**Kick-off: countertop microwave oven with grill and turntable**

Our retail customers want an entry-level oven for small kitchens, student rooms and holiday flats. Users warm a plate, defrost or brown a snack, and must manage it without a manual. We plan 200,000 a year, at a factory cost of no more than 50 euros.

**Needs**
- Cavity of the 20-litre class, in no case under 19 litres. The turntable takes a 230 mm plate and a filled dish of 4 kg.
- At least 700 W of microwave power and 800 W of grill, alone or combined, with at least four microwave steps. Cooking time can be set up to at least 30 minutes; the oven then switches off and rings.
- Outside, with the door shut and everything that sticks out: at most 500 mm wide, 300 mm high and 420 mm deep. It may stand with its back against the wall. At most 14 kg, so that one person can carry it.
- The door opens with one finger, with at most 30 N wherever the finger presses, and comes ajar by itself. Open, it leaves the whole cavity mouth free. Shut, it gives less than 1 mm when tugged with 60 N.
- A silver case with a dark front.

**Fixed conditions**
- 230 V, 50 Hz, earthed CEE 7/7 socket.
- EN 60335-1 and EN 60335-2-25, including door interlocks, surface temperatures and microwave leakage of at most 50 W/m² at 50 mm.
- Steam, grease, spills and daily wiping.

**Shop and suppliers**
We have moulding, machining, press and bending shops, welding, painting and enamelling, and an assembly hall. Suppliers offer die castings, extrusions, springs, glass, rubber, circuit boards, cut sheet, fasteners, motors, controls and all usual high-voltage units.

**Design reasoning**

## What the brief asks of the structure

Three loads matter: a 4 kg dish on the turntable, a 60 N tug on the shut door, and heat. At 800 W output from 1,270 W input, some 470 W stays in the machine. An estimated airflow of 9.5 L/s would warm by 470 / (0.0095 × 1.2 × 1005) = 41 K. The grill, in its turn, gives off 1,000 W under the cover. The door must also keep 122 mm waves in, however often it is slammed.

## Where the electrical units go

| Choice | Taken | Alternative | Why it loses |
|---|---|---|---|
| Electrical bay | right of the cavity | under it | 22 (deck) + 76 (transformer) + 205 (cavity) + 21 (grill room) = 324 mm, over 300 |
| Grill | quartz tubes above a roof opening | element hung in the cavity | every 10 mm of height costs 0.85 L |
| Door seal | quarter-wave choke | sprung metal contacts | need clean metal all round; crumbs and grease lift them |
| Tray support | six rollers on the floor | motor shaft | the shaft and its bearing would carry the dish |
| Control | mechanical timer with power regulator | keypad, display and relay board | more parts to buy against 50 euros, and harder to use unread |

The cavity is 306 mm wide and 205 high. The bay beside it is 117 mm wide inside; waveguide, mount and magnetron take 28 + 1.5 + 82 = 111.5 mm of that.

A bulge in the rear plate adds about 1.65 L. It stands 40 mm behind the case, so the fan's intake keeps its air when the oven touches a wall.

Cover and cavity wrap are 0.5 mm sheet. At 0.8 mm their 0.47 m² would add 1.1 kg, or 220 t of steel a year, and bring the oven to 13.7 kg. The cost aim settles it.

## Keeping the microwaves in

A flat land on the door frame lies 0.2 mm from the front plate. Round it runs a channel 17 mm deep and about 14 wide. That path of 31 mm matches a quarter wave, 122.4 / 4 = 30.6 mm. Two folded combs, laser welded to the drawn frame, form its outer wall and its 44 teeth. Window holes are 1.7 mm and cavity vents 3.5 mm, both far below the wavelength.

## One finger, two hooks, three switches

Both hooks sit on one sliding bar, so one lever lifts both; separately sprung hooks could release one without the other. The barbs catch 4 mm. The button moves 7 mm and pushes the lever 23 mm below its axis; the lever raises the bar by about 6 mm. The hooks' 35° ramps then slide down the catches and push the door ajar.

The button runs in a 70 mm sleeve. A finger near its right end presses up to 60 mm off the sleeve's axis; at friction 0.3 a guide under 2 × 0.3 × 60 = 36 mm would lock.

The standard wants two interlocks, one of them concealed, and a monitor. The hooks' noses press the monitor by 2.4 mm and the secondary switch by 1.9; the upper barb presses the primary by 2.2. All trip at 1.2 mm, so the monitor opens before the secondary makes. The primary's plunger sits in a niche under the upper catch, where a straight rod should not press it far enough to trip.

A tug passes from the bar through ribs on the choke cover to the door's screws. Slots in the latch board set the play.

The door opens to 95°. At 90° the hooks' noses would stand 17 mm in front of the mouth; at 95° they clear it by 11 mm.

## Two dials on one timer

The bought timer has its regulator shaft 36 mm from its timer shaft, but dials 53 mm across can't stand so close. Two equal gears of 36 teeth carry the power dial another 36 mm up, which puts the dials 72 mm apart. The scales turn with the knobs under fixed pointers.

## Heat over the roof

Two 500 W tubes in series lie under a bright reflector. A shield stands 2.5 mm above it and 4 mm below the cover, and fan air crosses its top. At an estimated 315 to 340 °C the shield is too hot for zinc, so its steel is coated with aluminium.

## Materials and processes

At 200,000 a year, dies and moulds pay for themselves.

| Pieces | Material | Process and what it asks |
|---|---|---|
| Cavity wrap; cover | DC01, 0.5 mm; enamelled; painted | blanked and bent; reliefs at flanges |
| Cavity floor, waveguide | DC01, 0.6 mm, enamelled | drawn, then pierced; sloped walls |
| Front and rear plates | DC01, 0.8 mm, enamelled | drawn, then pierced; rims to weld and screw to |
| Door frame, combs | DC01, 0.8 mm, electrocoated | drawn; folded |
| Base | galvanised DX51D, 0.8 mm | drawn, trimmed, pierced |
| Reflector; heat shield | stainless 430; aluminised DX51D, both 0.5 mm | drawn; progressive die |
| Hinge plates; lugs | galvanised DX51D, 2.5 mm; S355, 2 mm | blanked |
| Door panel, button, knobs; control panel | ABS; ABS V0 | moulded, painted silver; draft, even walls |
| Panel inlay | black acrylic | moulded |
| Hook bar; release lever; latch board | acetal; PA6-GF30; PBT-GF30 V0 | moulded; running play |
| Coupler, roller ring, rollers | PPS-GF40 | moulded; must bear the grill's heat |
| Impeller, choke cover; fan shroud | PP; PP V0 | moulded |

Enamel is fired after welding, so no plastic goes in before it.

**Bought:** magnetron, transformer, capacitor, diode, high-voltage fuse, mains fuse with its holder, timer, switches, fan motor, 5 rpm turntable motor, quartz tubes, thermostats, lamp, glass, mica, perforated sheet, cord and fasteners.

## Order of assembly

1. Weld the cavity with its plates, waveguide, studs and brackets; close the corners; enamel.
2. Fit turntable motor, grill, shield, mica, and the latch board with its switches.
3. Hang the release lever in the latch board; build the control panel aside and screw it on.
4. Connect the wires of the turntable and fan motors, which are out of reach later. Fit fan unit, magnetron, capacitor, lamp and cord, then the base with transformer and diode.
5. Lay in coupler, ring and tray. Build and hang the door; set its gap at the slotted hinges, then set the latch board; its lower screw lies behind the timer's bell and needs an angled driver.
6. Connect the rest of the harness and test the earth.
7. Lower the cover, slide it forward until its clips hook front plate and base, screw it on and test leakage.

## Check against the brief

| Target | Verdict |
|---|---|
| Cavity at least 19 L | met, just: box and bulge hold 17.46 + about 1.65 = 19.11 L. A bulge 4 mm shallower would lose 0.4 cm × about 340 cm² = 0.14 L and miss the target with 18.97 L |
| 230 mm plate | met for a plate on a foot ring: the 255 mm tray is flat over about 210 mm, then rises 10 mm to its rim |
| 4 kg dish | to be tested: (40 + 6) / 3 = 15 N per roller when centred, even if only three of the six bear; the tray tips between two rollers once the common centre of dish and tray is 90 × cos 30° = 78 mm off; with three rollers it would tip at 90 × cos 60° = 45 mm |
| 700 W and 800 W | rated 800 W and 1,000 W alone; in the combined steps the timer's regulator feeds them by turns, as the oven's 1,270 W can't feed both at once. To average 700 and 800 W they would need 700 / 800 + 800 / 1,000 = 1.68 of the time, so the buyer must still say whether turns will do; if not, timer, wiring and rated input must change; output to be tested |
| Four steps, 30 minutes | met: five microwave steps, three combined, one grill; 35 minutes, after which the bought timer switches off and rings its bell |
| 500 × 300 × 420 mm | met: 440 × 268 × 368, knobs to bulge |
| Back to the wall | to be tested: 40 mm stays free behind the intake, but the cord leaves its gland 18 mm from the wall and must bend there, at a radius of at most 18 − 6.5 / 2 = 15 mm; if that strains it, an angled gland must take its place |
| 14 kg | met: 12.6 kg |
| Button at most 30 N | missed by estimate: 21 N on the grip dots and 28 N at the far left, but about 30 N or more there at the friction of 0.3 taken for the sleeve; the button spring must be softer, yet still return the button: its force is to be worked out |
| Mouth free | met at 95° |
| Under 1 mm at 60 N | missed by estimate: nearly 1 mm of give, plus up to 0.4 mm of play; to be tested; the choke cover must be of glass-filled PP, the give then worked out and the choke retuned |
| Leakage, interlocks | to be tested; the choke's corners are the uncertain place. The monitor blows a 10 A fuse in the live line, on the filter board; the oven itself draws 1,270 / 230 = 5.5 A. Without that fuse only the house's own would end the short. Whether it blows before the monitor's contacts burn open is to be tested too |
| Surface temperature | missed by estimate: cover at 98 °C, or 120 °C once the bright metal tarnishes; a hot-surface mark isn't in the model yet, and a mark stops no burns, so a second heat shield must go in above the first, under a cover raised together with front and rear plates, door and control panel (300 − 268 = 32 mm is free), its gaps to be worked out |
| Comes ajar by itself | to be tested: the spring works against friction on the ramps; its force is to be worked out along with the button spring's |
| Silver case, dark front | met: silver paint, black inlay, black tape behind the pane |
| 230 V, earthed socket | met by the ratings of the bought units and plug |
| Rest of EN 60335-1 and EN 60335-2-25 | to be tested: insulation, winding temperatures, earthing, door endurance |
| Steam, grease, spills, wiping | to be tested |
| Use without a manual | not shown: the scales carry only dots and dashes; minutes and symbols must be added, then tried on users |
| 50 euros | not costed; bought units, made pieces and labour must be added up before release |

**Weak spots**
- The mouth is only 266 × 182 mm, so the tray passes with 5.5 mm each side.
- The door's play depends on setting the latch board.
- The open door reaches 39 mm past the left side, where the exhaust slots also need air.

**Next steps**
1. Work out and draw the softer button spring, the glass-filled choke cover with its retuned choke, and the second heat shield under a raised cover; add the hot-surface mark and the scales' minutes and symbols. The model that follows has none of these yet.
2. Hold its release for the hot cover and the fuse's test, as both can hurt someone, and for button force, door give, the cost and the buyer's answer on combined power.
3. Run the open tests on the changed oven.

design.py (build123d, millimetres) builds the pieces and their assembly, and ends with product, the parts list, where each made piece names the folder of its shop programs. Its other words: bodies: what moves as one, the first standing still; joins: how the copies of a body hold; joints: a tree, each at 0 in the pose drawn; stops: copies that meet at the end of a range; couples: gears, screws, belts and cables; followers: pushed along until they touch; springs: their two ends; cables: drawn only; order: each copy with the way it comes from, and how far; show: about six seconds of the product at work; planet: wheels on a carrier; carries: the load of its use; yearly: how many are made in a year; spec: the ratings, loads, sizes and flows of such a product. Part 1 of 3:

FILE: design.py
"""Countertop microwave oven, 20 litres, with grill, turntable, two dials and a push-button door."""
from functools import cache
from math import acos, cos, degrees, hypot, pi, radians, sin, tan

from build123d import *
from build123d.topology import SkipClean


# Case. x runs from its left side, y from the front plate to the rear, z from the table.
WIDTH, DEPTH, BOTTOM, TOP, CORNER = 440, 280, 21, 268, 12
THIN, PLATE, DRAWN = 0.5, 0.8, 0.6  # sheet thicknesses
BEND, DRAW_R, RIM = 1, 2, 12  # inside radii of bends and draws, and the plates' rims
HEM, HEM_L, CLIP_L = 3 * THIN, 5, 100  # the cover's folded edges and its clips
BASE_Z = BOTTOM + THIN
DECK = BASE_Z + PLATE
FOOT_D, FOOT_H, FOOT_IN, FOOT_NECK = 16, 10, (72, 36), 8
FEET = [(x, y) for x in (FOOT_IN[0], WIDTH - FOOT_IN[0]) for y in (FOOT_IN[1], DEPTH - FOOT_IN[1])]
PILOT, CLEAR, SMALL_PILOT, SMALL_CLEAR = 2.7, 4, 2.3, 3.3  # for 3.5 and 2.9 tapping screws
M4_CLEAR, NUT_HOLE = 4.5, 5
COVER_SCREWS = [(x, z) for x in (8, WIDTH - 8) for z in (40, 241)] + [(x, TOP - 8) for x in (150, 290)]
BASE_SCREWS = [(x, y) for x in (120, 270, 420) for y in (7.5, DEPTH - 7.5)]

# Cavity
MID_X, MID_Z = 169, (BOTTOM + TOP) / 2
CAVITY_W, FLOOR, ROOF, WALL_FOOT, FLANGE = 306, 42, 247, 29, 8
WALL_X = MID_X + CAVITY_W / 2 + THIN
MOUTH, BULGE, BULGE_DEPTH, VENT_D = (266, 182), (284, 180), 40, 3.5
TABLE = (MID_X, DEPTH / 2)
TRAY_D, TRACK_R, TRACK_DEPTH, ROLLER_D, ROLLER_W, AXLE_D = 255, 90, 5, 18, 4, 3
PAN_RIM, BOSS = 9, 5.5  # the floor holds half a litre below the shaft's hole
LUG_R, LUG, TRAY_Z = 13.5, (6, 0.8, 5.5), FLOOR - TRACK_DEPTH + ROLLER_D  # the tray's conical lugs: root and tip radius, depth
MOTOR_OFFSET, MOTOR_SHAFT, STUD_FLANGE, SHAFT_UP = 14, (7, 5.5), 0.8, BOSS + 5.2
MOTOR_STUDS = [(MOTOR_OFFSET, y) for y in (-29.5, 29.5)]
GRILL, HOOD, TUBE_D, TUBE_Z, TUBE_YS = (244, 69), (260, 84, 13), 8, 6.5, (-20, 20)
SHIELD, WING = (272, 92, HOOD[2] + 2.5 + THIN / 2), (127, TOP - ROOF - 2 * THIN - 1)  # the wider air gap lies under the cover
HOOD_STUDS = [(x, y) for x in (-105, 105) for y in (-55, 55)]
STAT_AT, STAT_PITCH = (127, 110), 24
GROMMET_AT, GROMMET_D = (85, 35.3), 7

# Electrical bay
ANTENNA, GUIDE_DEPTH, MOUNT_T = (150, 175), 28, 1.5
GASKET, GASKET_RIM = (35, 21), 0.5  # the rim crushes the gasket from MOUNT_T to 1 mm
MAGNETRON_X, MAGNETRON, MAGNETRON_PITCH = WALL_X + GUIDE_DEPTH + MOUNT_T, (94, 80, 50), (94, 96)
PORT_Z, RIVET_PITCH, RIVET_GRIP = 132, 74, 1.2  # the grip takes mica, wall and two coats of enamel
DUCT_Y, DUCT_W, DUCT_H, LAMP_AT, LAMP_SCREW = 58, 78, 83, (18, 19), 22
DUCT_SADDLE, REAR_SADDLE, SADDLE_HOLE = (62, 19), (348, 107), 5
TRANSFORMER_AT, TRANSFORMER_HOLES = (385, 140), [(x, y) for x in (-38, 38) for y in (-38, 38)]
CAPACITOR_AT, CAPACITOR, STRAP_PITCH, PAD, PAD_ROOM = (370, 66), (70, 50, 32), 68, (18, 18, 3), 2
FAN_AT, FAN_D, SHROUD_L, BRIDGE, FAN_HOLES, FAN_SHAFT = (383.5, 160), 94, 62, 42, [(-24, 0), (24, 0)], (4, 3.3)
SHROUD_SCREWS = [(-40, 46), (38, -48)]
BOARD, BOARD_AT, BOARD_UP = (72, 44, 1.6), (-14.5, 78), 9
BOARD_HOLES = [(x, y) for x in (-32, 32) for y in (-18, 18)]
BOARD_PADS = [(31, 7.6), (31, -7.6), (-31, 7.6), (-31, -7.6), (-31, 0)]  # live and neutral in, the same out, earth
FUSE_AT, FUSE_PITCH, FUSE_HOLE = (0, 7.6), 24, 3  # the mains fuse lies between the live pads
GLAND_AT, EARTH_AT, DIODE_AT, HV_FUSE_AT = (416, 243), (416, 217), (421, 220), (375, 207)

# Door and control panel. Heights count from the front plate toward the user.
FACE, WALL, DRAFT, SIDE_R, FOOT_R, BROW_R = 32, 2.5, 1, 16, 12.5, 4
SEAM, GAP, DOOR_BACK = 343, 0.5, 4
STRIP, BLACK_Z, BLACK_R, BUTTON_TOP = 36, (43, 263), 14, 60.5
WINDOW, WINDOW_AT, PANE_T, TAPE_T, INLAY_T = (221, 135), (166, MID_Z), 3, 1, 2
SCREEN, SCREEN_T, SCREEN_HOLE, SCREEN_PITCH, FILM_T = (241, 155), 0.4, 1.7, 2.75, 0.25
FRAME, FRAME_R, CHOKE_W, CHOKE_D, DOOR_GAP, SCREEN_UP = (315, 231), 35, 14, 18, 0.2, 6
LIP, LIP_UP, TOOTH_W, TOOTH_PITCH, BAND = 12.2, DOOR_BACK + 0.3, 13, 23, 5  # the choke's teeth; with their lips it resonates at 2450 MHz
PIVOT, PIN_D, HINGE_T, HINGE_ZS, DOOR_SWING = (9, -13), 4.5, 2.5, (39, 247), 95
LOWER_SCREWS, UPPER_SCREWS, HINGE_END, HINGE_XS = (25.5, 42.5), (17, 34), 49, (-4.5, 5)
SEAT_T, LUG_T, LUG_TAIL, STOP_PIN, HINGE_RELIEF = 1.5, 2, 105, (1.5, -8), 1.3
DIAL_X, POWER_Z, TIMER_Z, DIAL_D, KNOB_D, GRIP_H, SCALE_R = 397, 189, 117, 53, 34, 15, 22
POWER_SET, TIMER_SET, POWER_RANGE, TIMER_RANGE = 60, 66, (-90, 180), (0, 300)  # degrees clockwise from upright
DIAL_SHAFT, HUB_D, TEETH, GEAR_W, GEAR_UP, TIMER_UP = (6, 4.5), 10, 36, 5, 16, 13  # module 1
HUB_RING, KNOB_RIB = (8.6, 3.5), 2  # the spring ring on a slit hub, and the rib that meets a dial's stop
TIMER_SCREWS = [(-31, 33), (31, 33), (0, -37)]
PANEL_SCREWS = [(x, z) for x in (353, 427) for z in (72, 252)]
BUTTON_TRAVEL, APRON, STEM_AT, STEM_D, ROD_AT, ROD_D = 7, 2, (417, 46), 7, (399, 34), 4.4
SLIDER_AT, SLIDER, SLEEVE = (376, 32.8), (20, 8), (18, -52)  # the button's long guide, and the ends of its sleeve

# Latch
HOOK_X, HOOK_T, HOOK_H, HOOK_ZS, HOOK_DROP, HOOK_LIFT = 335, 4, 12, (73, 210), 1, 7
BARB, BARB_SLANT, CATCH_Y, HEEL_Y, NOSE_Y, RAMP = 4, 1 / 8, 12, 14, 31, 35
CATCH_LIP = (1.3, 1.5)  # overhang and thickness
BAR_Y, BAR_Z, HOOK_SPRING_L = (-14.05, -4.05), (60, 223), 20
BRACE_X, BRACE_W, BRACE_T, BRACE_UP = HOOK_X - HOOK_T / 2 - 0.6, 8, 1.5, CHOKE_D - PLATE - BAND - 0.5  # the choke cover's ribs beside the bar
LATCH_X, LATCH_W, LATCH_ZS, LATCH_SCREW_Y = 330.5, 50, (125, 241), 17
BRACKET, BRACKET_UP = (13, 23, 12), 2.5  # legs and width; it stands so far off the latch board
LEVER_AT, LEVER_T, ARM_L, ARM_W, ARM_RISE, EAR_X = (7, 57), 4, 24.7, 10, 37.5, 405
SWITCH, SWITCH_HOLES, PLUNGER = (27.8, 15.9, 10.3), [(-2, -13.1), (20.2, -2.8)], 2.8  # V3 microswitch; it trips 1.2 in, and bottoms at 2.7
STANDS = [PLUNGER - pressed for pressed in (2.2, 1.9, 2.4)]  # primary, secondary, monitor: the monitor opens before the others make
SWITCHES = [Location((CATCH_Y + 0.5, HOOK_ZS[1] - BARB - STANDS[0]))]  # primary, under the upper barb; the catch's lip hides it from a rod
SWITCHES += [Location((NOSE_Y + stand, z + HOOK_H - 1.7), 90) for z, stand in zip(HOOK_ZS, STANDS[1:])]  # the others, behind the noses
DOOR_SCREWS = [(MID_X, MID_Z + s * (FRAME[1] / 2 - 7.3)) for s in (-1, 1)]  # each between two of the choke's teeth
DOOR_SCREWS += [(MID_X + s * (FRAME[0] / 2 - 7.3), MID_Z + k * TOOTH_PITCH) for s in (-1, 1) for k in (-3, 3)]

FRONT, SIDE = Location(Plane.XZ), Location(Plane.YZ)


# ---------------------------------------------------------------- common features

def block(xs, ys, zs):
    return Solid.make_box(*(max(v) - min(v) for v in (xs, ys, zs)), Plane((min(xs), min(ys), min(zs))))


def peg(d, z0, z1, draft=0, at=(0, 0)):
    """Round, d across at z0, and narrowing by its draft toward z1."""
    h, plane = abs(z1 - z0), Plane((*at, z0), z_dir=(0, 0, z1 - z0))
    return Solid.make_cone(d / 2, d / 2 - h * tan(radians(draft)), h, plane) if draft else Solid.make_cylinder(d / 2, h, plane)


def outline(xs, ys, radii=(0, 0, 0, 0)):
    """A rectangle, with radii from its lower left corner counter-clockwise."""
    corners = [(xs[0], ys[0]), (xs[1], ys[0]), (xs[1], ys[1]), (xs[0], ys[1])]
    return polygon([(*c, r) for c, r in zip(corners, radii)])


def polygon(corners):
    """A face through corners (x, y) or (x, y, radius)."""
    face = Face(Wire.make_polygon([c[:2] for c in corners]))
    for x, y, *r in corners:
        if r and r[0]:
            face = face.fillet_2d(r[0], [face.vertices().sort_by_distance((x, y, 0))[0]])
    return face


def centred(size, r=0, at=(0, 0)):
    return outline(*[(c - s / 2, c + s / 2) for c, s in zip(at, size)], [r] * 4)


def prism(face, z0, z1, draft=0):
    """The face drawn from z0 to z1, narrowing by its draft on the way."""
    solid = Solid.extrude(face.translate((0, 0, z0)), (0, 0, z1 - z0))
    return solid.draft(solid.faces().sort_by(Axis.Z)[1:-1], Plane((0, 0, z0), z_dir=(0, 0, z1 - z0)), draft) if draft else solid


def turned(*corners):
    """A section of corners (r, z), revolved about z."""
    return Solid.revolve(Plane.XZ * polygon(corners), 360, Axis.Z)


def flatted(shaft, z0, z1, play=0):
    """A shaft (diameter, size over the flat), with its flat toward -y."""
    d, over = shaft[0] + play, shaft[1] + play
    return peg(d, z0, z1) - block((-d, d), (-d, d / 2 - over), (z0, z1))


def folded(points, t, plane, span, r=BEND):
    """Sheet t thick, bent along the points of its middle line, over a span square to the plane."""
    with BuildPart() as p:
        with BuildSketch(plane.offset(span[0])):
            with BuildLine():
                FilletPolyline(*points, radius=r + t / 2)
            trace(line_width=t)
        extrude(amount=span[1] - span[0], dir=plane.z_dir)
    return p.part


def rims(p, z):
    return p.edges().filter_by_position(Axis.Z, z - 0.01, z + 0.01)


def step(p, z):
    """The edges of the last feature at height z."""
    return p.edges(Select.LAST).filter_by_position(Axis.Z, z - 0.01, z + 0.01)


def skin(form, t, side=0):
    """The sheet that covers a drawn form; it is open below (side 0) or above (side -1)."""
    return form.solid().offset_3d([form.faces().sort_by(Axis.Z)[side]], -t)


def drill(points, d, plane=Plane.XY, span=(-60, 60)):
    add([peg(d, *span, at=xy).moved(Location(plane)) for xy in points], mode=Mode.SUBTRACT)


def aim(way, *at):
    return Location(Plane(at, z_dir=way))


def grid(at, pitch, counts, stagger=0):
    """Points in columns; every other column is shifted by stagger."""
    return [(at[0] + (i - (counts[0] - 1) / 2) * pitch[0], at[1] + (j - (counts[1] - 1) / 2) * pitch[1] + (i % 2 - 0.5) * stagger)
            for i in range(counts[0]) for j in range(counts[1])]


def polar(r, clockwise):
    return r * sin(radians(clockwise)), r * cos(radians(clockwise))


# ---------------------------------------------------------------- case and cavity

def cover_edge(at, across, inward):
    """A place on an edge of the cover: x along the edge, y across the sheet, z into the case."""
    return Location(Plane(at, Vector(across).cross(Vector(inward)), inward))


TOP_EDGE = cover_edge((WIDTH / 2, 0, TOP), (0, 1, 0), (0, 0, -1))
SIDE_EDGES = [cover_edge((x, 0, MID_Z - 2), (0, 1, 0), (way, 0, 0)) for x, way in ((0, 1), (WIDTH, -1))]
FOOT_EDGES = [cover_edge((x, DEPTH / 2 - 7, BOTTOM), (0, 0, 1), (way, 0, 0)) for x, way in ((0, 1), (WIDTH, -1))]


def hem(length):
    with BuildPart() as p:
        r = HEM / 2
        with BuildSketch(Plane.YZ):
            with Locations((r, r)):
                Circle(r)
                Circle(r - THIN, mode=Mode.SUBTRACT)
            add(outline((r, HEM), (0, HEM)), mode=Mode.SUBTRACT)
            add(outline((r, r + HEM_L), (HEM - THIN, HEM)))
        extrude(amount=length / 2, both=True)
    return p.part


def make_cover():
    with BuildPart() as p:
        m, low = THIN / 2, BOTTOM + HEM / 2
        add(folded([(m, low), (m, TOP - m), (WIDTH - m, TOP - m), (WIDTH - m, low)], THIN, Plane.XZ, (1.5 - DEPTH, -HEM / 2), CORNER - THIN))
        add([TOP_EDGE * hem(WIDTH - 2 * CORNER - 4), *[at * hem(222) for at in SIDE_EDGES], *[at * hem(250) for at in FOOT_EDGES]])
        for x, way in ((m, 1), (WIDTH - m, -1)):  # lips behind the rear plate
            add(folded([(x, DEPTH - 3), (x, DEPTH + m), (x + 14 * way, DEPTH + m)], THIN, Plane.XY, (BOTTOM + 8, TOP - CORNER - 6)))
        add(folded([(DEPTH - 3, TOP - m), (DEPTH + m, TOP - m), (DEPTH + m, TOP - 14)], THIN, Plane.YZ, (CORNER + 6, WIDTH - CORNER - 6)))
        drill(COVER_SCREWS, M4_CLEAR, Plane.XZ, (-DEPTH - 1, -DEPTH))
        with BuildSketch(Plane.YZ):  # exhaust slots in the left side
            with Locations(*grid((220, 190), (9, 36), (8, 2))):
                SlotOverall(28, 3.5, rotation=90)
        extrude(amount=THIN, mode=Mode.SUBTRACT)
    return p.part


def make_cover_clip():
    """Welded inside the cover; the rim of the front plate or base enters between its tongue and the hem."""
    foot, tongue = 1.5 * THIN, HEM + PLATE + 0.15 + THIN / 2
    return folded([(4.5, tongue + 0.6), (7.5, tongue), (14, tongue), (18, foot), (29, foot)], THIN, Plane.YZ, (-CLIP_L / 2, CLIP_L / 2))


def plate_outline(inset):
    return outline((inset, WIDTH - inset), (DECK, TOP - inset), (6, 6, CORNER - inset, CORNER - inset))


def front_plate_form():
    with BuildPart() as p:
        add(prism(plate_outline(HEM), 0, -RIM))
        fillet(rims(p, 0), 3 * PLATE)
    return p.part


def make_front_plate():
    with BuildPart() as p:
        add(skin(front_plate_form(), PLATE))
        windows = [centred(MOUTH, 10, (MID_X, MID_Z)), centred((64, 84), 3, (DIAL_X + 2, TIMER_Z + 9)), outline((360, 429), (26.2, 64), [3] * 4)]
        windows += [outline((HOOK_X - 3, HOOK_X + 6), (z - BARB - HOOK_DROP - 1, z + HOOK_H + HOOK_LIFT + 1), [1.5] * 4) for z in HOOK_ZS]
        windows += [outline((PIVOT[0] + HINGE_XS[0] - 0.3, PIVOT[0] + HINGE_XS[1] + 0.3), (z - 0.3, z + HINGE_T + BARB + 1), [0.6] * 4) for z in HINGE_ZS]
        add([prism(w, 0, -PLATE) for w in windows], mode=Mode.SUBTRACT)
        drill(PANEL_SCREWS, CLEAR)
        drill([(-y, x) for x, y in BASE_SCREWS if y < RIM], NUT_HOLE, Plane.ZX, (DECK, DECK + PLATE))
    return p.part


def rear_plate_form():
    with BuildPart() as p:
        add(prism(plate_outline(THIN), 0, RIM))
        fillet(rims(p, 0), DRAW_R + PLATE)
        add(prism(centred(BULGE, 45, (MID_X, MID_Z)), 0, -BULGE_DEPTH, 25))
        fillet(step(p, 0), 6)
        fillet(rims(p, -BULGE_DEPTH), 12)
    return p.part


def make_rear_plate():
    with BuildPart() as p:
        add(skin(rear_plate_form(), PLATE, -1))
        intake = [(x, z) for x, z in grid((0, 0), (6, 7), (16, 14), 3.5) if hypot(x, z) < FAN_D / 2 and z > -22]  # blind behind the motor's coil and tabs
        drill([(FAN_AT[0] + x, FAN_AT[1] + z) for x, z in intake], 5)
        drill([REAR_SADDLE], SADDLE_HOLE)
        drill([(FAN_AT[0] + x, FAN_AT[1] + z) for x, z in SHROUD_SCREWS], CLEAR)
        drill(grid(CAPACITOR_AT, (0, STRAP_PITCH), (1, 2)), CLEAR)
        drill([GLAND_AT], 12.2)
        drill([EARTH_AT], 4.3)
        drill(COVER_SCREWS, NUT_HOLE)
        drill([(DEPTH - y, x) for x, y in BASE_SCREWS if y > RIM], NUT_HOLE, Plane.ZX, (DECK, DECK + PLATE))
    return p.part


def base_form():
    with BuildPart() as p:
        add(block((HEM, WIDTH - HEM), (-20, DEPTH + 20), (0, RIM)))
        fillet(rims(p, 0).filter_by(Axis.Y), DRAW_R + PLATE)
        for x, y in FEET:  # the bosses under the transformer's side are wider
            add(peg(56, 0, FOOT_H - BASE_Z, 52, (x, y)) if x < WIDTH / 2 else prism(centred((78, 56), 26, (x, y)), 0, FOOT_H - BASE_Z, 52))
            fillet(step(p, 0), 8)
        fillet(rims(p, FOOT_H - BASE_Z), 6)
    return p.part


def make_base():
    with BuildPart() as p:
        add(skin(base_form(), PLATE, -1))
        a, b, c, d = 7, WIDTH - 7, RIM + 2, DEPTH - RIM - 2
        add(prism(polygon([(a, 1), (b, 1), (b, c, 2), (WIDTH, c), (WIDTH, d), (b, d, 2), (b, DEPTH - 1), (a, DEPTH - 1), (a, d, 2), (0, d), (0, c), (a, c, 2)]), -20, 20), mode=Mode.INTERSECT)
        drill(FEET, FOOT_NECK)
        drill([HV_FUSE_AT], CLEAR)
        drill([(TRANSFORMER_AT[0] + x, TRANSFORMER_AT[1] + y) for x, y in TRANSFORMER_HOLES] + [DIODE_AT, *BASE_SCREWS], M4_CLEAR)
        drill([(PIVOT[0], y) for y in LOWER_SCREWS], 7.5)  # the driver's way to the lower hinge
        with BuildSketch():  # vents, and a motor hatch on six bridges
            with Locations(*grid((50, TABLE[1]), (0, 10), (1, 11)), *grid((300, TABLE[1]), (0, 10), (1, 11))):
                SlotOverall(44, 4)
            with Locations(*grid((TRANSFORMER_AT[0] - 1, 80), (66, 8), (2, 3))):  # the transformer's air leaves before its foot
                SlotOverall(32, 4)
            with Locations((TABLE[0] + MOTOR_OFFSET, TABLE[1])), PolarLocations(42, 6):
                SlotOverall(42, 2.5, rotation=90)
        extrude(amount=PLATE, mode=Mode.SUBTRACT)
    return p.part


def make_foot():
    r, neck, head = FOOT_D / 2, FOOT_NECK / 2, FOOT_H + PLATE
    with BuildPart() as p:
        add(turned((0, 0), (r - 0.3, 0, 1), (r, FOOT_H), (neck, FOOT_H), (neck, head), (neck + 0.7, head), (neck - 0.7, head + 4), (0, head + 4)))
        add([peg(FOOT_D - 5.5, 0, FOOT_H - 2.5, 3), peg(3.6, 0, head + 2, 3)], mode=Mode.SUBTRACT)
    return p.part

def make_cavity_wrap():
    """Flanges lap the front and rear plates; at the corners the sheet itself runs up to them, and is welded shut."""
    with BuildPart() as p:
        m, end, relief = THIN / 2, DEPTH / 2 - PLATE, 0.6
        x, z, y, root = CAVITY_W / 2 + m, ROOF + m, end - m, end - THIN - BEND - 0.5
        xs, zs = (10 - x, x - 10), (FLOOR + 7, ROOF - 15)
        add(folded([(-x, WALL_FOOT), (-x, z), (x, z), (x, WALL_FOOT)], THIN, Plane.XZ, (-end, end), 3))
        for s in (-1, 1):
            add(block((-x - 1, x + 1), (s * root, s * end), (zs[0] - relief, zs[1] + relief)), mode=Mode.SUBTRACT)
            add(block((xs[0] - relief, xs[1] + relief), (s * root, s * end), (z - 1, z + 1)), mode=Mode.SUBTRACT)
            for side in (-1, 1):
                add(folded([(side * x, s * (root - 1)), (side * x, s * y), (side * (x + FLANGE + m), s * y)], THIN, Plane.XY, zs))
            add(folded([(s * (root - 1), z), (s * y, z), (s * y, z + FLANGE + m)], THIN, Plane.YZ, xs))
        right, left, port = (x - 1, x + 1), (-x - 1, 1 - x), (ANTENNA[0] - TABLE[1], PORT_Z)
        drill(grid((DUCT_Y + LAMP_AT[1] - TABLE[1], ANTENNA[1]), (4.5, 5), (6, 13), 2.5), VENT_D, Plane.YZ, right)
        drill(grid((80, 190), (4.5, 5), (12, 9), 2.5), VENT_D, Plane.YZ, left)
        add(prism(centred(GRILL, 3), z - 1, z + 1), mode=Mode.SUBTRACT)
        drill(grid(port, (RIVET_PITCH, 0), (2, 1)), 3.4, Plane.YZ, right)
        drill([(GROMMET_AT[0] - TABLE[1], GROMMET_AT[1])], GROMMET_D, Plane.YZ, right)
        add(prism(centred((66, 36), 5, port), *right).moved(SIDE), mode=Mode.SUBTRACT)
    return p.part

def cavity_floor_form():
    """A pan, with a track for the rollers and a boss round the shaft."""
    with BuildPart() as p:
        r, t, low = TRACK_R, DRAWN, -TRACK_DEPTH - DRAWN
        add(prism(centred((CAVITY_W, DEPTH - 2 * PLATE), 3.5), -t, PAN_RIM))
        fillet(rims(p, -t), DRAW_R + t)
        add(turned((r - 20, 1), (r - 20, -t), (r - 14.3, -t, 3), (r - 9.3, low, 3.6), (r + 5, low, 4.6), (r + 14, -t, 6), (r + 20, -t), (r + 20, 1)))
        add(turned((0, -2), (26, -2), (26, -t), (21, -t, 6), (8, BOSS - t, 5), (0, BOSS - t)), mode=Mode.SUBTRACT)
    return p.part


def make_cavity_floor():
    with BuildPart() as p:
        add(skin(cavity_floor_form(), DRAWN, -1))
        drill([(0, 0)], MOTOR_SHAFT[0] + 1.2)
    return p.part


GUIDE_AT, GUIDE = (0, -19), (90, 96)


def waveguide_form():
    with BuildPart() as p:
        add(prism(centred((160, 170), at=GUIDE_AT), DRAWN, -10))
        add(prism(centred(GUIDE, 18, GUIDE_AT), DRAWN, GUIDE_DEPTH, 10))
        fillet(step(p, DRAWN), 3)
        fillet(rims(p, GUIDE_DEPTH), 5)
        r, top = GASKET[0] / 2, GUIDE_DEPTH  # the gasket's seat, which is left bare
        add(turned((0, top - 1), (r + 1.5, top - 1), (r + 1.5, top), (r + 0.5, top, 3), (r - 1.5, top + GASKET_RIM, 3), (0, top + GASKET_RIM)))
    return p.part


def make_waveguide():
    with BuildPart() as p:
        add(skin(waveguide_form(), DRAWN))
        add(prism(centred((GUIDE[0] + 20, GUIDE[1] + 20), 20, GUIDE_AT), -1, 40), mode=Mode.INTERSECT)
        drill([(0, 0)], GASKET[1] + 1)
    return p.part


def make_magnetron_mount():
    with BuildPart() as p:
        with BuildSketch():
            RectangleRounded(MAGNETRON_PITCH[0] + 14, MAGNETRON_PITCH[1] + 14, 7)
            Circle(GASKET[0] / 2 + 1.5, mode=Mode.SUBTRACT)
            with GridLocations(*MAGNETRON_PITCH, 2, 2):
                Circle(PILOT / 2, mode=Mode.SUBTRACT)
        extrude(amount=MOUNT_T)
    return p.part


def reflector_form():
    with BuildPart() as p:
        add(prism(centred((340, 180)), THIN, -10))
        add(prism(centred(HOOD[:2], 12), THIN, HOOD[2]))
        fillet(step(p, THIN), 3 * THIN)
        fillet(rims(p, HOOD[2]), 3 * THIN)
    return p.part


def make_reflector():
    with BuildPart() as p:
        add(skin(reflector_form(), THIN))
        add(prism(centred((HOOD[0] + 22, 2 * HOOD_STUDS[-1][1] + 14), 8), -1, 40), mode=Mode.INTERSECT)
        drill([(y, TUBE_Z) for y in TUBE_YS], TUBE_D + 0.4, Plane.YZ, (-HOOD[0], HOOD[0]))
        drill(HOOD_STUDS, 5)
    return p.part


def make_heat_shield():
    """A tunnel over the reflector. Its wings stand at opposite ends, so that the fan's air crosses its whole top from the rear to the front."""
    with BuildPart() as p:
        x, y, top = SHIELD[0] / 2, SHIELD[1] / 2, SHIELD[2]
        foot, edge, wing = 1.5 * THIN, HOOD_STUDS[-1][1] + 7, -x - 3
        add(folded([(-edge, foot), (-y, foot), (-y, top), (y, top), (y, foot), (edge, foot)], THIN, Plane.YZ, (-x, x)))
        end, high = WING
        tip = [(end, 1, 1), (end, high - 3, 1), (end - 14, high - 3, 1), (end - 17, high, 1)]  # stepped down under the cover's clip
        with PolarLocations(0, 2):
            add(folded([(1 - x, y), (wing, y), (wing, y + 6)], THIN, Plane.XY, (3.5, top - 3)))
            add(prism(polygon([(y + 4, 1, 1), *tip, (y + 4, high, 1)]), wing - THIN / 2, wing + THIN / 2).moved(SIDE))
        drill(HOOD_STUDS, 5)
    return p.part


def make_air_guide():
    with BuildPart() as p:
        m, h, reach = DRAWN / 2, DUCT_H / 2, 37
        add(folded([(m, -11), (m, 0), (DUCT_W, 0), (DUCT_W, reach)], DRAWN, Plane.XY, (2 - h, h - 2)))
        for s in (-1, 1):
            add(folded([(0, s * (h - 4)), (0, s * h), (reach, s * h)], DRAWN, Plane.YZ, (3, DUCT_W - 2.5)))
        drill([LAMP_AT], 22.5, span=(0, 60))
        drill([DUCT_SADDLE], SADDLE_HOLE)
        drill([(LAMP_AT[0] + LAMP_SCREW, LAMP_AT[1])], NUT_HOLE, span=(0, 60))
    return p.part


def make_capacitor_strap():
    with BuildPart() as p:
        m = SEAT_T / 2
        a, b, c = STRAP_PITCH / 2 + 6, CAPACITOR[1] / 2 + m + 0.3, CAPACITOR[2] + PAD_ROOM + m
        add(folded([(-a, m), (-b, m), (-b, c), (b, c), (b, m), (a, m)], SEAT_T, Plane.YZ, (-10, 10), SEAT_T))
        drill(grid((0, 0), (0, STRAP_PITCH), (1, 2)), PILOT)
    return p.part


def make_capacitor_pad():
    """Foam tape, which the strap squeezes by a third."""
    return prism(centred(PAD[:2], 2), 0, PAD[2])


def hinge_holes(slots, pilots):
    """Each screw passes a slot, to set the door against the front plate. The upper ones are driven from above, the lower ones from below."""
    add([prism(centred((3.8, 5.4), 1.8, (0, y)), -5, 5) for y in slots], mode=Mode.SUBTRACT)
    drill([(0, y) for y in pilots], PILOT)


def make_hinge_seat():
    with BuildPart() as p:
        m, wall = SEAT_T / 2, MID_X - CAVITY_W / 2 - THIN - PIVOT[0]
        add(folded([(HINGE_XS[0] - 0.5, -m), (wall - m, -m), (wall - m, -12)], SEAT_T, Plane.XZ, (-HINGE_END, -5), 0.8))
        hinge_holes(LOWER_SCREWS, UPPER_SCREWS)
    return p.part


def make_hinge_plate():
    with BuildPart() as p:
        y, r, (left, right) = PIVOT[1], 5.4, HINGE_XS
        nose = y + Vector(STOP_PIN).rotate(Axis.Z, -DOOR_SWING).Y + PIN_D / 2  # meets the stop pin of the open door
        head = [(left, y + 9, 1.5), (-9, y + 4.5, 1.5), (-9, nose, 0.5), (-r, nose, 0.4), (-r, y - r, r - 0.1), (r, y - r, r - 0.1), (r, y + 4, 5), (right, y + 9, 5)]
        add(prism(polygon([*head, (right, HINGE_END, 1.5), (left, HINGE_END, 1.5)]), 0, HINGE_T))
        hinge_holes(UPPER_SCREWS, LOWER_SCREWS)
        drill([(0, y)], PIN_D + 0.2)
    return p.part


# ---------------------------------------------------------------- door

def fascia(face, back, inset=0):
    """The part of the oven's rounded front that stands on a face, less inset all round."""
    e, top = inset - 0.5, FACE - inset
    across = outline((e, WIDTH - e), (-20, top), (0, 0, SIDE_R - inset, SIDE_R - inset))
    upright = outline((BOTTOM + e, TOP - e), (-20, top), (0, 0, BROW_R - inset, FOOT_R - inset))
    plan = Face(face.outer_wire().offset_2d(-inset, Kind.INTERSECTION)) if inset else face
    return prism(plan, back, FACE + 1, DRAFT) & prism(across, -TOP, 0).moved(FRONT) & prism(upright, 0, WIDTH).moved(SIDE)


def pane_outline(grow=0):
    return outline((STRIP - grow, SEAM - 2.8 + grow), (BLACK_Z[0] - grow, BLACK_Z[1] + grow), (BLACK_R + grow, 0, 0, 0))


DOOR_OUTLINE = outline((0, SEAM - GAP), (BOTTOM, TOP), (0, 0, 0, CORNER))
PANE_SEAT = FACE - PANE_T - TAPE_T


def hinge_notches():
    """Where the door's left side clears the hinge plates, and the front plate as it swings."""
    notches = [prism(outline((-1, 6), (z - 0.8, z + HINGE_T + 0.8)), DOOR_BACK, 22.5, 0.6) for z in HINGE_ZS]
    return [prism(outline((-1, 4), (BOTTOM - 1, TOP + 1)), DOOR_BACK, DOOR_BACK + HINGE_RELIEF, 5) + notches]


def make_door_panel():
    with BuildPart() as room:
        add(fascia(DOOR_OUTLINE, DOOR_BACK, WALL))
        add(prism(pane_outline(WALL), FACE, PANE_SEAT - WALL, DRAFT), mode=Mode.SUBTRACT)
        add([peg(6, CHOKE_D, FACE, -DRAFT, xy) for xy in DOOR_SCREWS], mode=Mode.SUBTRACT)
        seat, mid = BAR_Z[1] + HOOK_SPRING_L, -sum(BAR_Y) / 2
        for z, slot in ((BAR_Z[0] - HOOK_DROP - 1, 0), (HOOK_ZS[0] + 22, -BAR_Y[0]), (HOOK_ZS[1] - 15, -BAR_Y[0]), (seat + 1, mid + 1.5)):
            rib = prism(outline((HOOK_X - 6.5, SEAM), (z - 1.1, z + 1.1)), FACE - WALL, DOOR_BACK + 0.2, 0.5)  # stop, guides, spring seat
            add(rib - prism(centred((HOOK_T + 0.6, 6), at=(HOOK_X, z)), DOOR_BACK, slot + 0.15, 0.5) if slot else rib, mode=Mode.SUBTRACT)
    with BuildPart() as p:
        add(fascia(DOOR_OUTLINE, DOOR_BACK))
        add(room.part, mode=Mode.SUBTRACT)
        add(prism(pane_outline(0.6), FACE, PANE_SEAT, DRAFT), mode=Mode.SUBTRACT)
        add(prism(centred([s + 8 for s in WINDOW], 5, WINDOW_AT), CHOKE_D, FACE), mode=Mode.SUBTRACT)
        add(hinge_notches(), mode=Mode.SUBTRACT)
        add([peg(SMALL_PILOT + 0.1, CHOKE_D, (PANE_SEAT if z > BLACK_Z[0] and x > STRIP else FACE) - 1.9, 0.6, (x, z)) for x, z in DOOR_SCREWS], mode=Mode.SUBTRACT)
    return p.part


def make_pane():
    return prism(pane_outline(), 0, PANE_T)


def make_pane_tape():
    with BuildPart() as p:
        add(prism(pane_outline(), 0, TAPE_T))
        add(prism(centred(WINDOW, 2, WINDOW_AT), 0, TAPE_T), mode=Mode.SUBTRACT)
    return p.part


LAND = [s - 2 * (PLATE + CHOKE_W) for s in FRAME]
LAND_R = FRAME_R - PLATE - CHOKE_W


def door_frame_form():
    with BuildPart() as p:
        land = DOOR_GAP + PLATE
        add(prism(centred([s + 60 for s in FRAME]), CHOKE_D, -10))
        add(prism(centred(LAND, LAND_R), CHOKE_D, land, 3), mode=Mode.SUBTRACT)
        fillet(step(p, CHOKE_D), DRAW_R + PLATE)
        fillet(rims(p, land), DRAW_R)
        add(prism(centred([s - 26 for s in LAND], 10), land, SCREEN_UP, 30))
        fillet(step(p, land), DRAW_R)
        fillet(rims(p, SCREEN_UP), DRAW_R + PLATE)
    return p.part


def frame_corners(inset=0):
    """The four corners of the frame's right half, which is cut back at 45 degrees."""
    x, y, cut = FRAME[0] / 2 - inset, FRAME[1] / 2 - inset, (FRAME_R - inset) * (1 - tan(pi / 8))
    return [(x - cut, -y), (x, cut - y), (x, y - cut), (x - cut, y)]


def make_door_frame():
    with BuildPart() as p:
        add(skin(door_frame_form(), PLATE))
        add(prism(polygon([(s * x, s * y, BEND + PLATE) for s in (1, -1) for x, y in frame_corners()]), 0, CHOKE_D), mode=Mode.INTERSECT)
        add(prism(centred([s + 6 for s in WINDOW], 4, (WINDOW_AT[0] - MID_X, 0)), 0, CHOKE_D), mode=Mode.SUBTRACT)
        drill([(x - MID_X, z - MID_Z) for x, z in DOOR_SCREWS], SMALL_CLEAR)
    return p.part


def make_choke_comb():
    """The channel's outer wall, whose teeth reach back over it: depth and lip make a quarter wave."""
    with BuildPart() as p:
        m, floor = PLATE / 2, CHOKE_D - PLATE
        *_, (x, v), (u, y) = path = frame_corners(m)
        add(folded([(0.1, -y), *path, (0.1, y)], PLATE, Plane.XY, (floor - BAND, floor)))
        tooth = folded([(0, floor - 1), (0, LIP_UP + m), (m - LIP, LIP_UP + m)], PLATE, Plane.XZ, (-TOOTH_W / 2, TOOTH_W / 2))
        for s in (-1, 1):
            add([Pos(x, s * (k + 0.5) * TOOTH_PITCH) * tooth for k in range(4)])
            add(Pos((x + u) / 2, s * (y + v) / 2) * Rot(Z=s * 45) * tooth)
            add([Pos((k + 0.5) * TOOTH_PITCH, s * y) * Rot(Z=s * 90) * tooth for k in range(6)])
    return p.part


def perforated(size, t, field, d, pitch, shift=0):
    """Perforated sheet with plain margins, laid up from bands of two staggered columns of holes."""
    wide = 2 * pitch * cos(pi / 6)
    bands = grid((shift, 0), (wide, 0), (int(field[0] / wide), 1))
    with BuildPart() as band:
        add(prism(centred((wide, size[1])), 0, t))
        drill(grid((0, 0), (wide / 2, pitch), (2, int(field[1] / pitch)), pitch / 2), d)
    with BuildPart() as margins:
        add(prism(centred(size, 5), 0, t))
        add(prism(centred((len(bands) * wide, 2 * size[1]), at=(shift, 0)), 0, t), mode=Mode.SUBTRACT)
    left, right = margins.solids()
    with SkipClean():
        return left.fuse(right, *[Pos(*xy) * band.solid() for xy in bands], glue=True)


def make_screen():
    """It is welded bare to the frame, and painted with it."""
    return perforated(SCREEN, SCREEN_T, WINDOW, SCREEN_HOLE, SCREEN_PITCH, WINDOW_AT[0] - MID_X)


def make_grill_screen():
    """It is welded over the roof's opening, under the reflector, and is 55% open."""
    return perforated([s + 10 for s in GRILL], THIN, GRILL, VENT_D, VENT_D + 1)


def make_door_film():
    return prism(centred(SCREEN, 5), 0, FILM_T)


def make_hinge_lug():
    """Carries the pivot pin and the stop pin. Its long tail is welded along the frame, and spreads the stop's moment."""
    with BuildPart() as p:
        frame = -CHOKE_D - PIVOT[1]
        head = [(9, frame, 1), (9, 5.5, 4), (-5.7, 5.5, 4), (-5.7, -8.4, 6), (0, -15, 6)]
        add(prism(polygon([*head, (18, -15, 4), (23, -12.1, 4), (LUG_TAIL / 2, -12.1, 20), (LUG_TAIL, -9, 2), (LUG_TAIL, frame, 1)]), 0, LUG_T))
        drill([(0, 0), STOP_PIN], PIN_D + 0.1)
    return p.part


PIN_L = LUG_T + HINGE_T + 0.7
PIN = [(0, -1.5), (3.75, -1.5), (3.75, 0), (PIN_D / 2, 0), (PIN_D / 2, PIN_L - 0.4), (PIN_D / 2 - 0.4, PIN_L), (0, PIN_L)]


def make_hinge_pin():
    return turned(*PIN)


def make_choke_cover():
    with BuildPart() as p:
        e, back, floor = WALL + 0.2, DOOR_BACK - 2, CHOKE_D - PLATE
        add(prism(outline((e, SEAM - e), (BOTTOM + e, TOP - e), (2, 2, 2, CORNER - e)), DOOR_BACK, back))
        add(prism(polygon([(0, back), (e + HINGE_RELIEF + 0.4, back), (e, DOOR_BACK - 0.5), (0, DOOR_BACK - 0.5)]), -TOP, 0).moved(FRONT), mode=Mode.SUBTRACT)  # clears the front plate as it swings
        add(prism(centred([s + 3.8 for s in LAND], LAND_R + 1.9, (MID_X, MID_Z)), DOOR_BACK, DOOR_BACK + 2.5, DRAFT))
        add([peg(8.6, floor, DOOR_BACK, -DRAFT, xy) for xy in DOOR_SCREWS])
        for x, z in DOOR_SCREWS[-2:]:  # ribs between the choke's teeth lead a pull on the latched door from the hook bar to the screws
            low, high = z - BRACE_W / 2, z + BRACE_W / 2
            ribs = centred((BRACE_X - x, BRACE_W), at=((x + BRACE_X) / 2, z)) + outline((BRACE_X - BRACE_T, BRACE_X), (z - 15, high))
            add(prism(ribs.face(), DOOR_BACK, BRACE_UP, 0.5) - prism(outline((x, BRACE_X - BRACE_T), (low + BRACE_T, high - BRACE_T)), BRACE_UP, DOOR_BACK, 0.5))
        add([peg(6.2, floor - 1.5, back, -DRAFT, xy) for xy in DOOR_SCREWS], mode=Mode.SUBTRACT)
        drill(DOOR_SCREWS, SMALL_CLEAR)
        cuts = [centred([s + 0.8 for s in LAND], LAND_R + 0.4, (MID_X, MID_Z))]
        cuts += [outline((HOOK_X - 2.3, HOOK_X + 2.3), (z - BARB - HOOK_DROP - 0.5, z + HOOK_H + HOOK_LIFT)) for z in HOOK_ZS]
        cuts += [outline((0, PIVOT[0] + 6), (z - 0.5, z + HINGE_T + 0.5)) for z in HINGE_ZS]
        add([prism(c, 0, DOOR_BACK + 3) for c in cuts], mode=Mode.SUBTRACT)
    return p.part


def make_hook_bar():
    with BuildPart() as p:
        with BuildSketch():
            mid = sum(BAR_Y) / 2
            add(outline(BAR_Y, BAR_Z))
            add(outline((mid - 1.5, mid + 1.5), (BAR_Z[1], BAR_Z[1] + HOOK_SPRING_L + 6)))
            for z, under in zip(HOOK_ZS, (1, 0)):  # only the upper shank rests on its catch, beside the primary switch
                barb = [(CATCH_Y - under * BARB_SLANT, under, 0.3), (CATCH_Y + BARB * BARB_SLANT, -BARB, 0.4)]
                ramp = [(HEEL_Y, -BARB, 0.8), (HEEL_Y + 5, 5 * tan(radians(RAMP)) - BARB, 3), (NOSE_Y, 3.2, 0.6)]  # slides down the catch, and pushes the door ajar
                add(Pos(0, z) * polygon([(mid, under), *barb, *ramp, (NOSE_Y, HOOK_H, 0.5), (mid, HOOK_H)]))
        extrude(amount=HOOK_T / 2, both=True)
    return p.part


def make_spring(d, wire, length):
    return make_ring(d, d - 2 * wire, length)


HOOK_SPRING, BUTTON_SPRING = (7, 0.6, HOOK_SPRING_L), (15, 0.9, FACE - WALL - APRON)


def make_hook_spring():
    return make_spring(*HOOK_SPRING)


def make_button_spring():
    return make_spring(*BUTTON_SPRING)


# ---------------------------------------------------------------- latch

def switch_holes(k):
    return [tuple((place * Pos(SWITCH_HOLES[k])).position)[:2] for place in SWITCHES]


def bracket_rooms():
    """The room for each bracket, under a raised pad of the latch board."""
    return [prism(outline((-5, BRACKET[1] + 2), (h - BRACKET[2] / 2 - 0.6, h + BRACKET[2] / 2 + 0.6)), -WALL, BRACKET_UP + SEAT_T, 0.6) for h in LATCH_ZS]

def make_latch_board():
    with BuildPart() as p:
        pad, half = BRACKET_UP + SEAT_T + WALL, BRACKET[2] / 2 + 3
        add(prism(outline((2.5, LATCH_W), (LEVER_AT[1] - 8, LATCH_ZS[1] + half), (1, 5, 5, 1)), -WALL, 0))
        for h in HOOK_ZS:  # catches, with their ramps
            ramp = [(CATCH_Y, h, 0.4), (CATCH_Y - 0.9, h, 0.6), (3, h - 6.3)]
            add(prism(polygon([(3, h - 7), (7.4, h - 7), (7.4, h - 4.3, 2.3), (CATCH_Y, h - 4.3), *ramp]), 0, 8.5, 0.5))
        niche = outline((CATCH_Y - CATCH_LIP[0], HEEL_Y), (HOOK_ZS[1] - 5, HOOK_ZS[1] - CATCH_LIP[1]), (0, 0, 0, 0.6))
        add(prism(niche, 8.5, 2.6, 0.5), mode=Mode.SUBTRACT)  # the primary switch's plunger rises under the upper catch
        add(prism(outline((4.7, 7.2), (HOOK_ZS[0] + 22, HOOK_ZS[1] - 10)), 0, pad, 0.5))
        add([prism(outline((4.7, BRACKET[1] + 4.4), (h - half, h + half)), 0, pad, 0.5) for h in LATCH_ZS])
        add(bracket_rooms(), mode=Mode.SUBTRACT)
        add([prism(centred((5.4, 3.8), 1.8, (LATCH_SCREW_Y, h)), 0, pad) for h in LATCH_ZS], mode=Mode.SUBTRACT)  # slots, to set the door's play
        add([peg(2.9, 0, 6, 0.5, xy) for xy in switch_holes(0)])
        add([peg(6.5, -WALL, -7, DRAFT, xy) for xy in switch_holes(1)])
        drill(switch_holes(1), SMALL_PILOT)
        drill([LEVER_AT], LEVER_T + 0.3)
    return p.part


def make_latch_bracket():
    with BuildPart() as p:
        m = SEAT_T / 2
        add(folded([(BRACKET[0], m), (m, m), (m, BRACKET[1] - PLATE)], SEAT_T, Plane.XY, (-BRACKET[2] / 2, BRACKET[2] / 2), SEAT_T))
        drill([(LATCH_SCREW_Y - PLATE, 0)], PILOT, Plane.YZ)
    return p.part


def make_release_lever():
    with BuildPart() as p:
        r, left, right = LEVER_T / 2, LATCH_X + 0.5, EAR_X - 0.5
        add(peg(LEVER_T, LATCH_X - WALL - 0.5, EAR_X + 3.2).moved(SIDE))
        paddle, low = ROD_AT[0] - 6, ROD_AT[1] - LEVER_AT[1] - 5
        add(prism(polygon([(left, 0), (left, -14, 2), (paddle, -14, 5), (paddle, low, 2), (right, low, 2), (right, 0)]), -r, r))
        with BuildPart() as arm:
            with BuildSketch(Plane((left + ARM_W / 2 + 0.2, 0, 0), (1, 0, 0), (0, sin(radians(ARM_RISE)), -cos(radians(ARM_RISE))))):
                SlotOverall(ARM_W, LEVER_T - 0.2)
            extrude(amount=ARM_L + r - 0.1)
            fillet(arm.faces().filter_by(GeomType.PLANE).sort_by(Axis.Z)[0].edges(), r - 0.2)
    return p.part


# ---------------------------------------------------------------- control panel

def ell(gap):
    """Corners of the line between panel and button, gap above it."""
    x, z = WIDTH - STRIP - gap, BLACK_Z[0] - 0.6 + gap
    return [(SEAM + GAP, z), (x, z, BLACK_R + 0.6 - gap), (x, BUTTON_TOP + gap), (WIDTH, BUTTON_TOP + gap)]


PANEL_OUTLINE = polygon(ell(0.25) + [(WIDTH, TOP, CORNER), (SEAM + GAP, TOP)])
BUTTON_OUTLINE = polygon([(SEAM + GAP, BOTTOM), (WIDTH, BOTTOM)] + ell(-0.25)[::-1])

DIALS = [(DIAL_X, POWER_Z), (DIAL_X, TIMER_Z)]
INLAY_X = SEAM + 2.4


def dial_stop(low, high):
    """An arc under the knob, where its rib doesn't travel."""
    ends = [block((-20, 20), (s * KNOB_RIB / 2, s * 20), (0, 3)).rotate(Axis.Z, -a) for a, s in ((low, 1), (high, -1))]
    return (peg(19, 0, 3) - peg(14, 0, 3)) & ends[0] & ends[1]


def make_control_panel():
    with BuildPart() as room:
        add(fascia(PANEL_OUTLINE, 0, WALL))
        add(prism(outline((SEAM, WIDTH - STRIP + WALL), (BOTTOM, TOP)), FACE, FACE - INLAY_T - WALL, DRAFT), mode=Mode.SUBTRACT)
        add([peg(7, 0, FACE, -0.5, xy) for xy in PANEL_SCREWS], mode=Mode.SUBTRACT)
        add([peg(7, TIMER_UP, FACE, -0.5, (DIAL_X + x, TIMER_Z + z)) for x, z in TIMER_SCREWS], mode=Mode.SUBTRACT)
        top = GEAR_UP + GEAR_W + 0.3
        add([peg(HUB_D + 4, top, FACE, -DRAFT, xy) for xy in DIALS], mode=Mode.SUBTRACT)
        add(prism(centred((14, 1.6), at=(DIAL_X - 3, POWER_Z - TEETH)), FACE - WALL, top, 0.5), mode=Mode.SUBTRACT)  # keeps the coupling gear on
    with BuildPart() as p:
        add(fascia(PANEL_OUTLINE, 0))
        add(prism(outline((SEAM + 1, WIDTH - 1), (BOTTOM + 1, BUTTON_TOP + 1), (2, 2, 0, 0)), 0, APRON))  # behind the button
        add(room.part, mode=Mode.SUBTRACT)
        add(prism(inlay_outline(0.15, 5), FACE - INLAY_T, FACE), mode=Mode.SUBTRACT)
        add([peg(HUB_D + 4.4, FACE - INLAY_T, KNOB_UP - 0.1, DRAFT, xy) for xy in DIALS])  # thrust rings
        add([peg(HUB_D + play, KNOB_UP, GEAR_UP, 0.5, xy) for xy, play in zip(DIALS, (0.45, 0.8))], mode=Mode.SUBTRACT)  # the power dial runs in its bore, the timer's on its shaft
        add([Pos(*xy, FACE) * dial_stop(*turn) for xy, turn in zip(DIALS, (POWER_RANGE, TIMER_RANGE))])
        add([peg(PILOT + 0.2, 0, FACE - 3.8, 0.6, xy) for xy in PANEL_SCREWS], mode=Mode.SUBTRACT)
        add([peg(PILOT + 0.2, TIMER_UP, FACE - 3.8, 0.6, (DIAL_X + x, TIMER_Z + z)) for x, z in TIMER_SCREWS], mode=Mode.SUBTRACT)
        sleeve = centred([s + 3.8 for s in SLIDER], 2, SLIDER_AT)  # only the long sleeve guides the button; stem and rod are free sideways
        add([prism(sleeve, APRON, SLEEVE[0], 0.5), prism(sleeve, 0, SLEEVE[1], 0.5), peg(STEM_D + 4.5, APRON, 20, DRAFT, STEM_AT), peg(ROD_D + 4.5, APRON, 20, DRAFT, ROD_AT)])
        add([prism(centred([s + 0.25 for s in SLIDER], at=SLIDER_AT), *SLEEVE, 0.5), peg(ROD_D + 1, 20, -1, 0.5, ROD_AT),
             prism(centred((STEM_D + 1.2, STEM_D + 0.45), STEM_D / 2, STEM_AT), 20, -1, 0.5)], mode=Mode.SUBTRACT)
        add(prism(outline((EAR_X, EAR_X + 3), (LEVER_AT[1] - 5, LEVER_AT[1] + 5)), 0, -LEVER_AT[0] - 5, 0.5))  # the lever's bearing
        add(lever_bore(), mode=Mode.SUBTRACT)
    return p.part


def lever_bore(end=EAR_X + 4):
    return peg(LEVER_T + 0.4, EAR_X - 1, end, at=(LEVER_AT[1], -LEVER_AT[0])).moved(SIDE)


def inlay_outline(grow=0, below=0):
    face = outline((INLAY_X - grow, WIDTH - STRIP - 0.7 + grow), (BLACK_Z[0] + 0.1 - below, BLACK_Z[1] + grow), (0, 0 if below else BLACK_R - 0.1, 0, 0))
    return (face - [Face(Wire.make_circle(10 - grow, Plane((*xy, 0)))) for xy in DIALS]).face()


def make_inlay():
    with BuildPart() as p:
        add(prism(inlay_outline(), 0, INLAY_T))
        with BuildSketch(Plane.XY.offset(INLAY_T)):  # the pointers
            with Locations(*[(x, z + DIAL_D / 2 + 4.5) for x, z in DIALS]):
                Ellipse(1.3, 3.5)
        extrude(amount=-0.4, mode=Mode.SUBTRACT)
    return p.part


def make_button():
    with BuildPart() as p:
        back, inside, tip = APRON + BUTTON_TRAVEL, FACE - WALL, LEVER_T / 2 - LEVER_AT[0]
        add(fascia(BUTTON_OUTLINE, back))
        add(fascia(BUTTON_OUTLINE, back, WALL), mode=Mode.SUBTRACT)
        with Locations(*[(x, z, FACE - 0.6) for x, z in grid((414.5, 45.5), (5, 6), (4, 3))]):  # grip dots
            Sphere(1.2)
        bars = [centred((3, SLIDER[1]), at=xy) for xy in grid(SLIDER_AT, (SLIDER[0] - 3, 0), (2, 1))] + [centred((SLIDER[0] - 3, 3), at=SLIDER_AT)]
        add([prism(bar, inside, SLEEVE[1], 0.5) for bar in bars])  # the slider, an H in section
        add(peg(STEM_D + 0.15, inside, 0, 0.5, STEM_AT))
        add(peg(PILOT + 0.2, 0, inside, 0.6, STEM_AT), mode=Mode.SUBTRACT)
        with BuildPart() as rod:
            add(peg(ROD_D + 0.15, inside, tip, 0.5, ROD_AT))
            fillet(rims(rod, tip), 1.5)
    return p.part


def lens(rows):
    """A smooth ridge through ellipses (height, half length, half width)."""
    with BuildPart() as p:
        for z, a, b in rows:
            with BuildSketch(Plane.XY.offset(z)):
                Ellipse(a, b, rotation=90)
        loft()
    return p.part


SCALE_D, SCALE_UP, SCALE_T, KNOB_UP, SHAFT_END, HUB_L = 50, 1.8, 1.4, FACE + 1, FACE - 0.6, 8


def ring_seat(z0, z1):
    return peg(HUB_RING[0] - 0.03, z0, z1, -0.6)


def slit(z):
    """Lets the ring squeeze a hub on its shaft."""
    return prism(centred((12, 1)), z, z + 5, 0.6)


def make_knob():
    with BuildPart() as p:
        r, k, top = DIAL_D / 2, KNOB_D / 2, SCALE_UP + SCALE_T
        with BuildSketch(Plane.XZ):
            with BuildLine():
                Polyline((0, 4.4), (k - 2.4, 3.2), (k - 2.2, 0), (r, 0), (r - 0.1, top), (r - 1.3, top), (r - 1.35, SCALE_UP), (k, SCALE_UP), (k - 0.1, 4.6), (k - 0.8, 5.3))
                TangentArc((0, 6.8), (k - 0.8, 5.3), tangent=(1, 0))
                Line((0, 6.8), (0, 4.4))
            make_face()
        revolve(axis=Axis.Z)
        add(lens([(4.6, k - 0.5, 8.5), (7.2, k - 1, 5.4), (10, k - 1.8, 4.3), (12.6, k - 3.8, 3.5), (14.3, k - 8, 2.2), (GRIP_H, 4, 1)]))
        add(lens([(3, k - 2.8, 3.4), (GRIP_H - 3.2, k - 5, 1.6)]), mode=Mode.SUBTRACT)
        hub = peg(HUB_D, 4 - HUB_L, GRIP_H - 3, -DRAFT)
        add([hub & block((-9, 9), (-9, 9), (-HUB_L, 4.6)), hub & block((-3.4, 3.4), (-9, 9), (4, GRIP_H)), ring_seat(-HUB_L, 0)])
        for turn, end in ((0, k - 1), (145, 6.6), (-145, 6.6)):  # three ribs ride on the thrust ring; the long one meets the stop
            add(Rot(Z=turn) * prism(outline((4, end), (-KNOB_RIB / 2, KNOB_RIB / 2)), 0, 4.6, -0.6))
        add([flatted(DIAL_SHAFT, -HUB_L, SHAFT_END - KNOB_UP, -0.06), peg(4, -2, GRIP_H - 3, DRAFT, (0, 0.7)), slit(-HUB_L)], mode=Mode.SUBTRACT)
    return p.part


def scale_ring(dots, dashes=()):
    with BuildPart() as p:
        add(peg(SCALE_D, 0, SCALE_T) - peg(KNOB_D + 0.2, 0, SCALE_T))
        with BuildSketch(Plane.XY.offset(SCALE_T)):
            for angle, d in dots:
                with Locations(polar(SCALE_R, angle)):
                    Circle(d / 2)
            for angle in dashes:
                with Locations(polar(SCALE_R, angle)):
                    Rectangle(2.4, 0.8, rotation=-angle)
        extrude(amount=-0.3, mode=Mode.SUBTRACT)
    return p.part


def make_power_scale():
    """Five microwave steps, three with the grill, and the grill alone."""
    return scale_ring([(a, 1.2 if a % 45 else 2.6) for a in range(-90, 91, 9)] + [(-90 - 22.5 * k, 2.6) for k in range(1, 5)])


def make_timer_scale():
    """0 to 10 minutes by ones, then to 35 by fives."""
    return scale_ring([(-a, 3.8) for a in range(0, TIMER_RANGE[1] + 1, 20)], [-a for a in range(10, TIMER_RANGE[1], 20)])
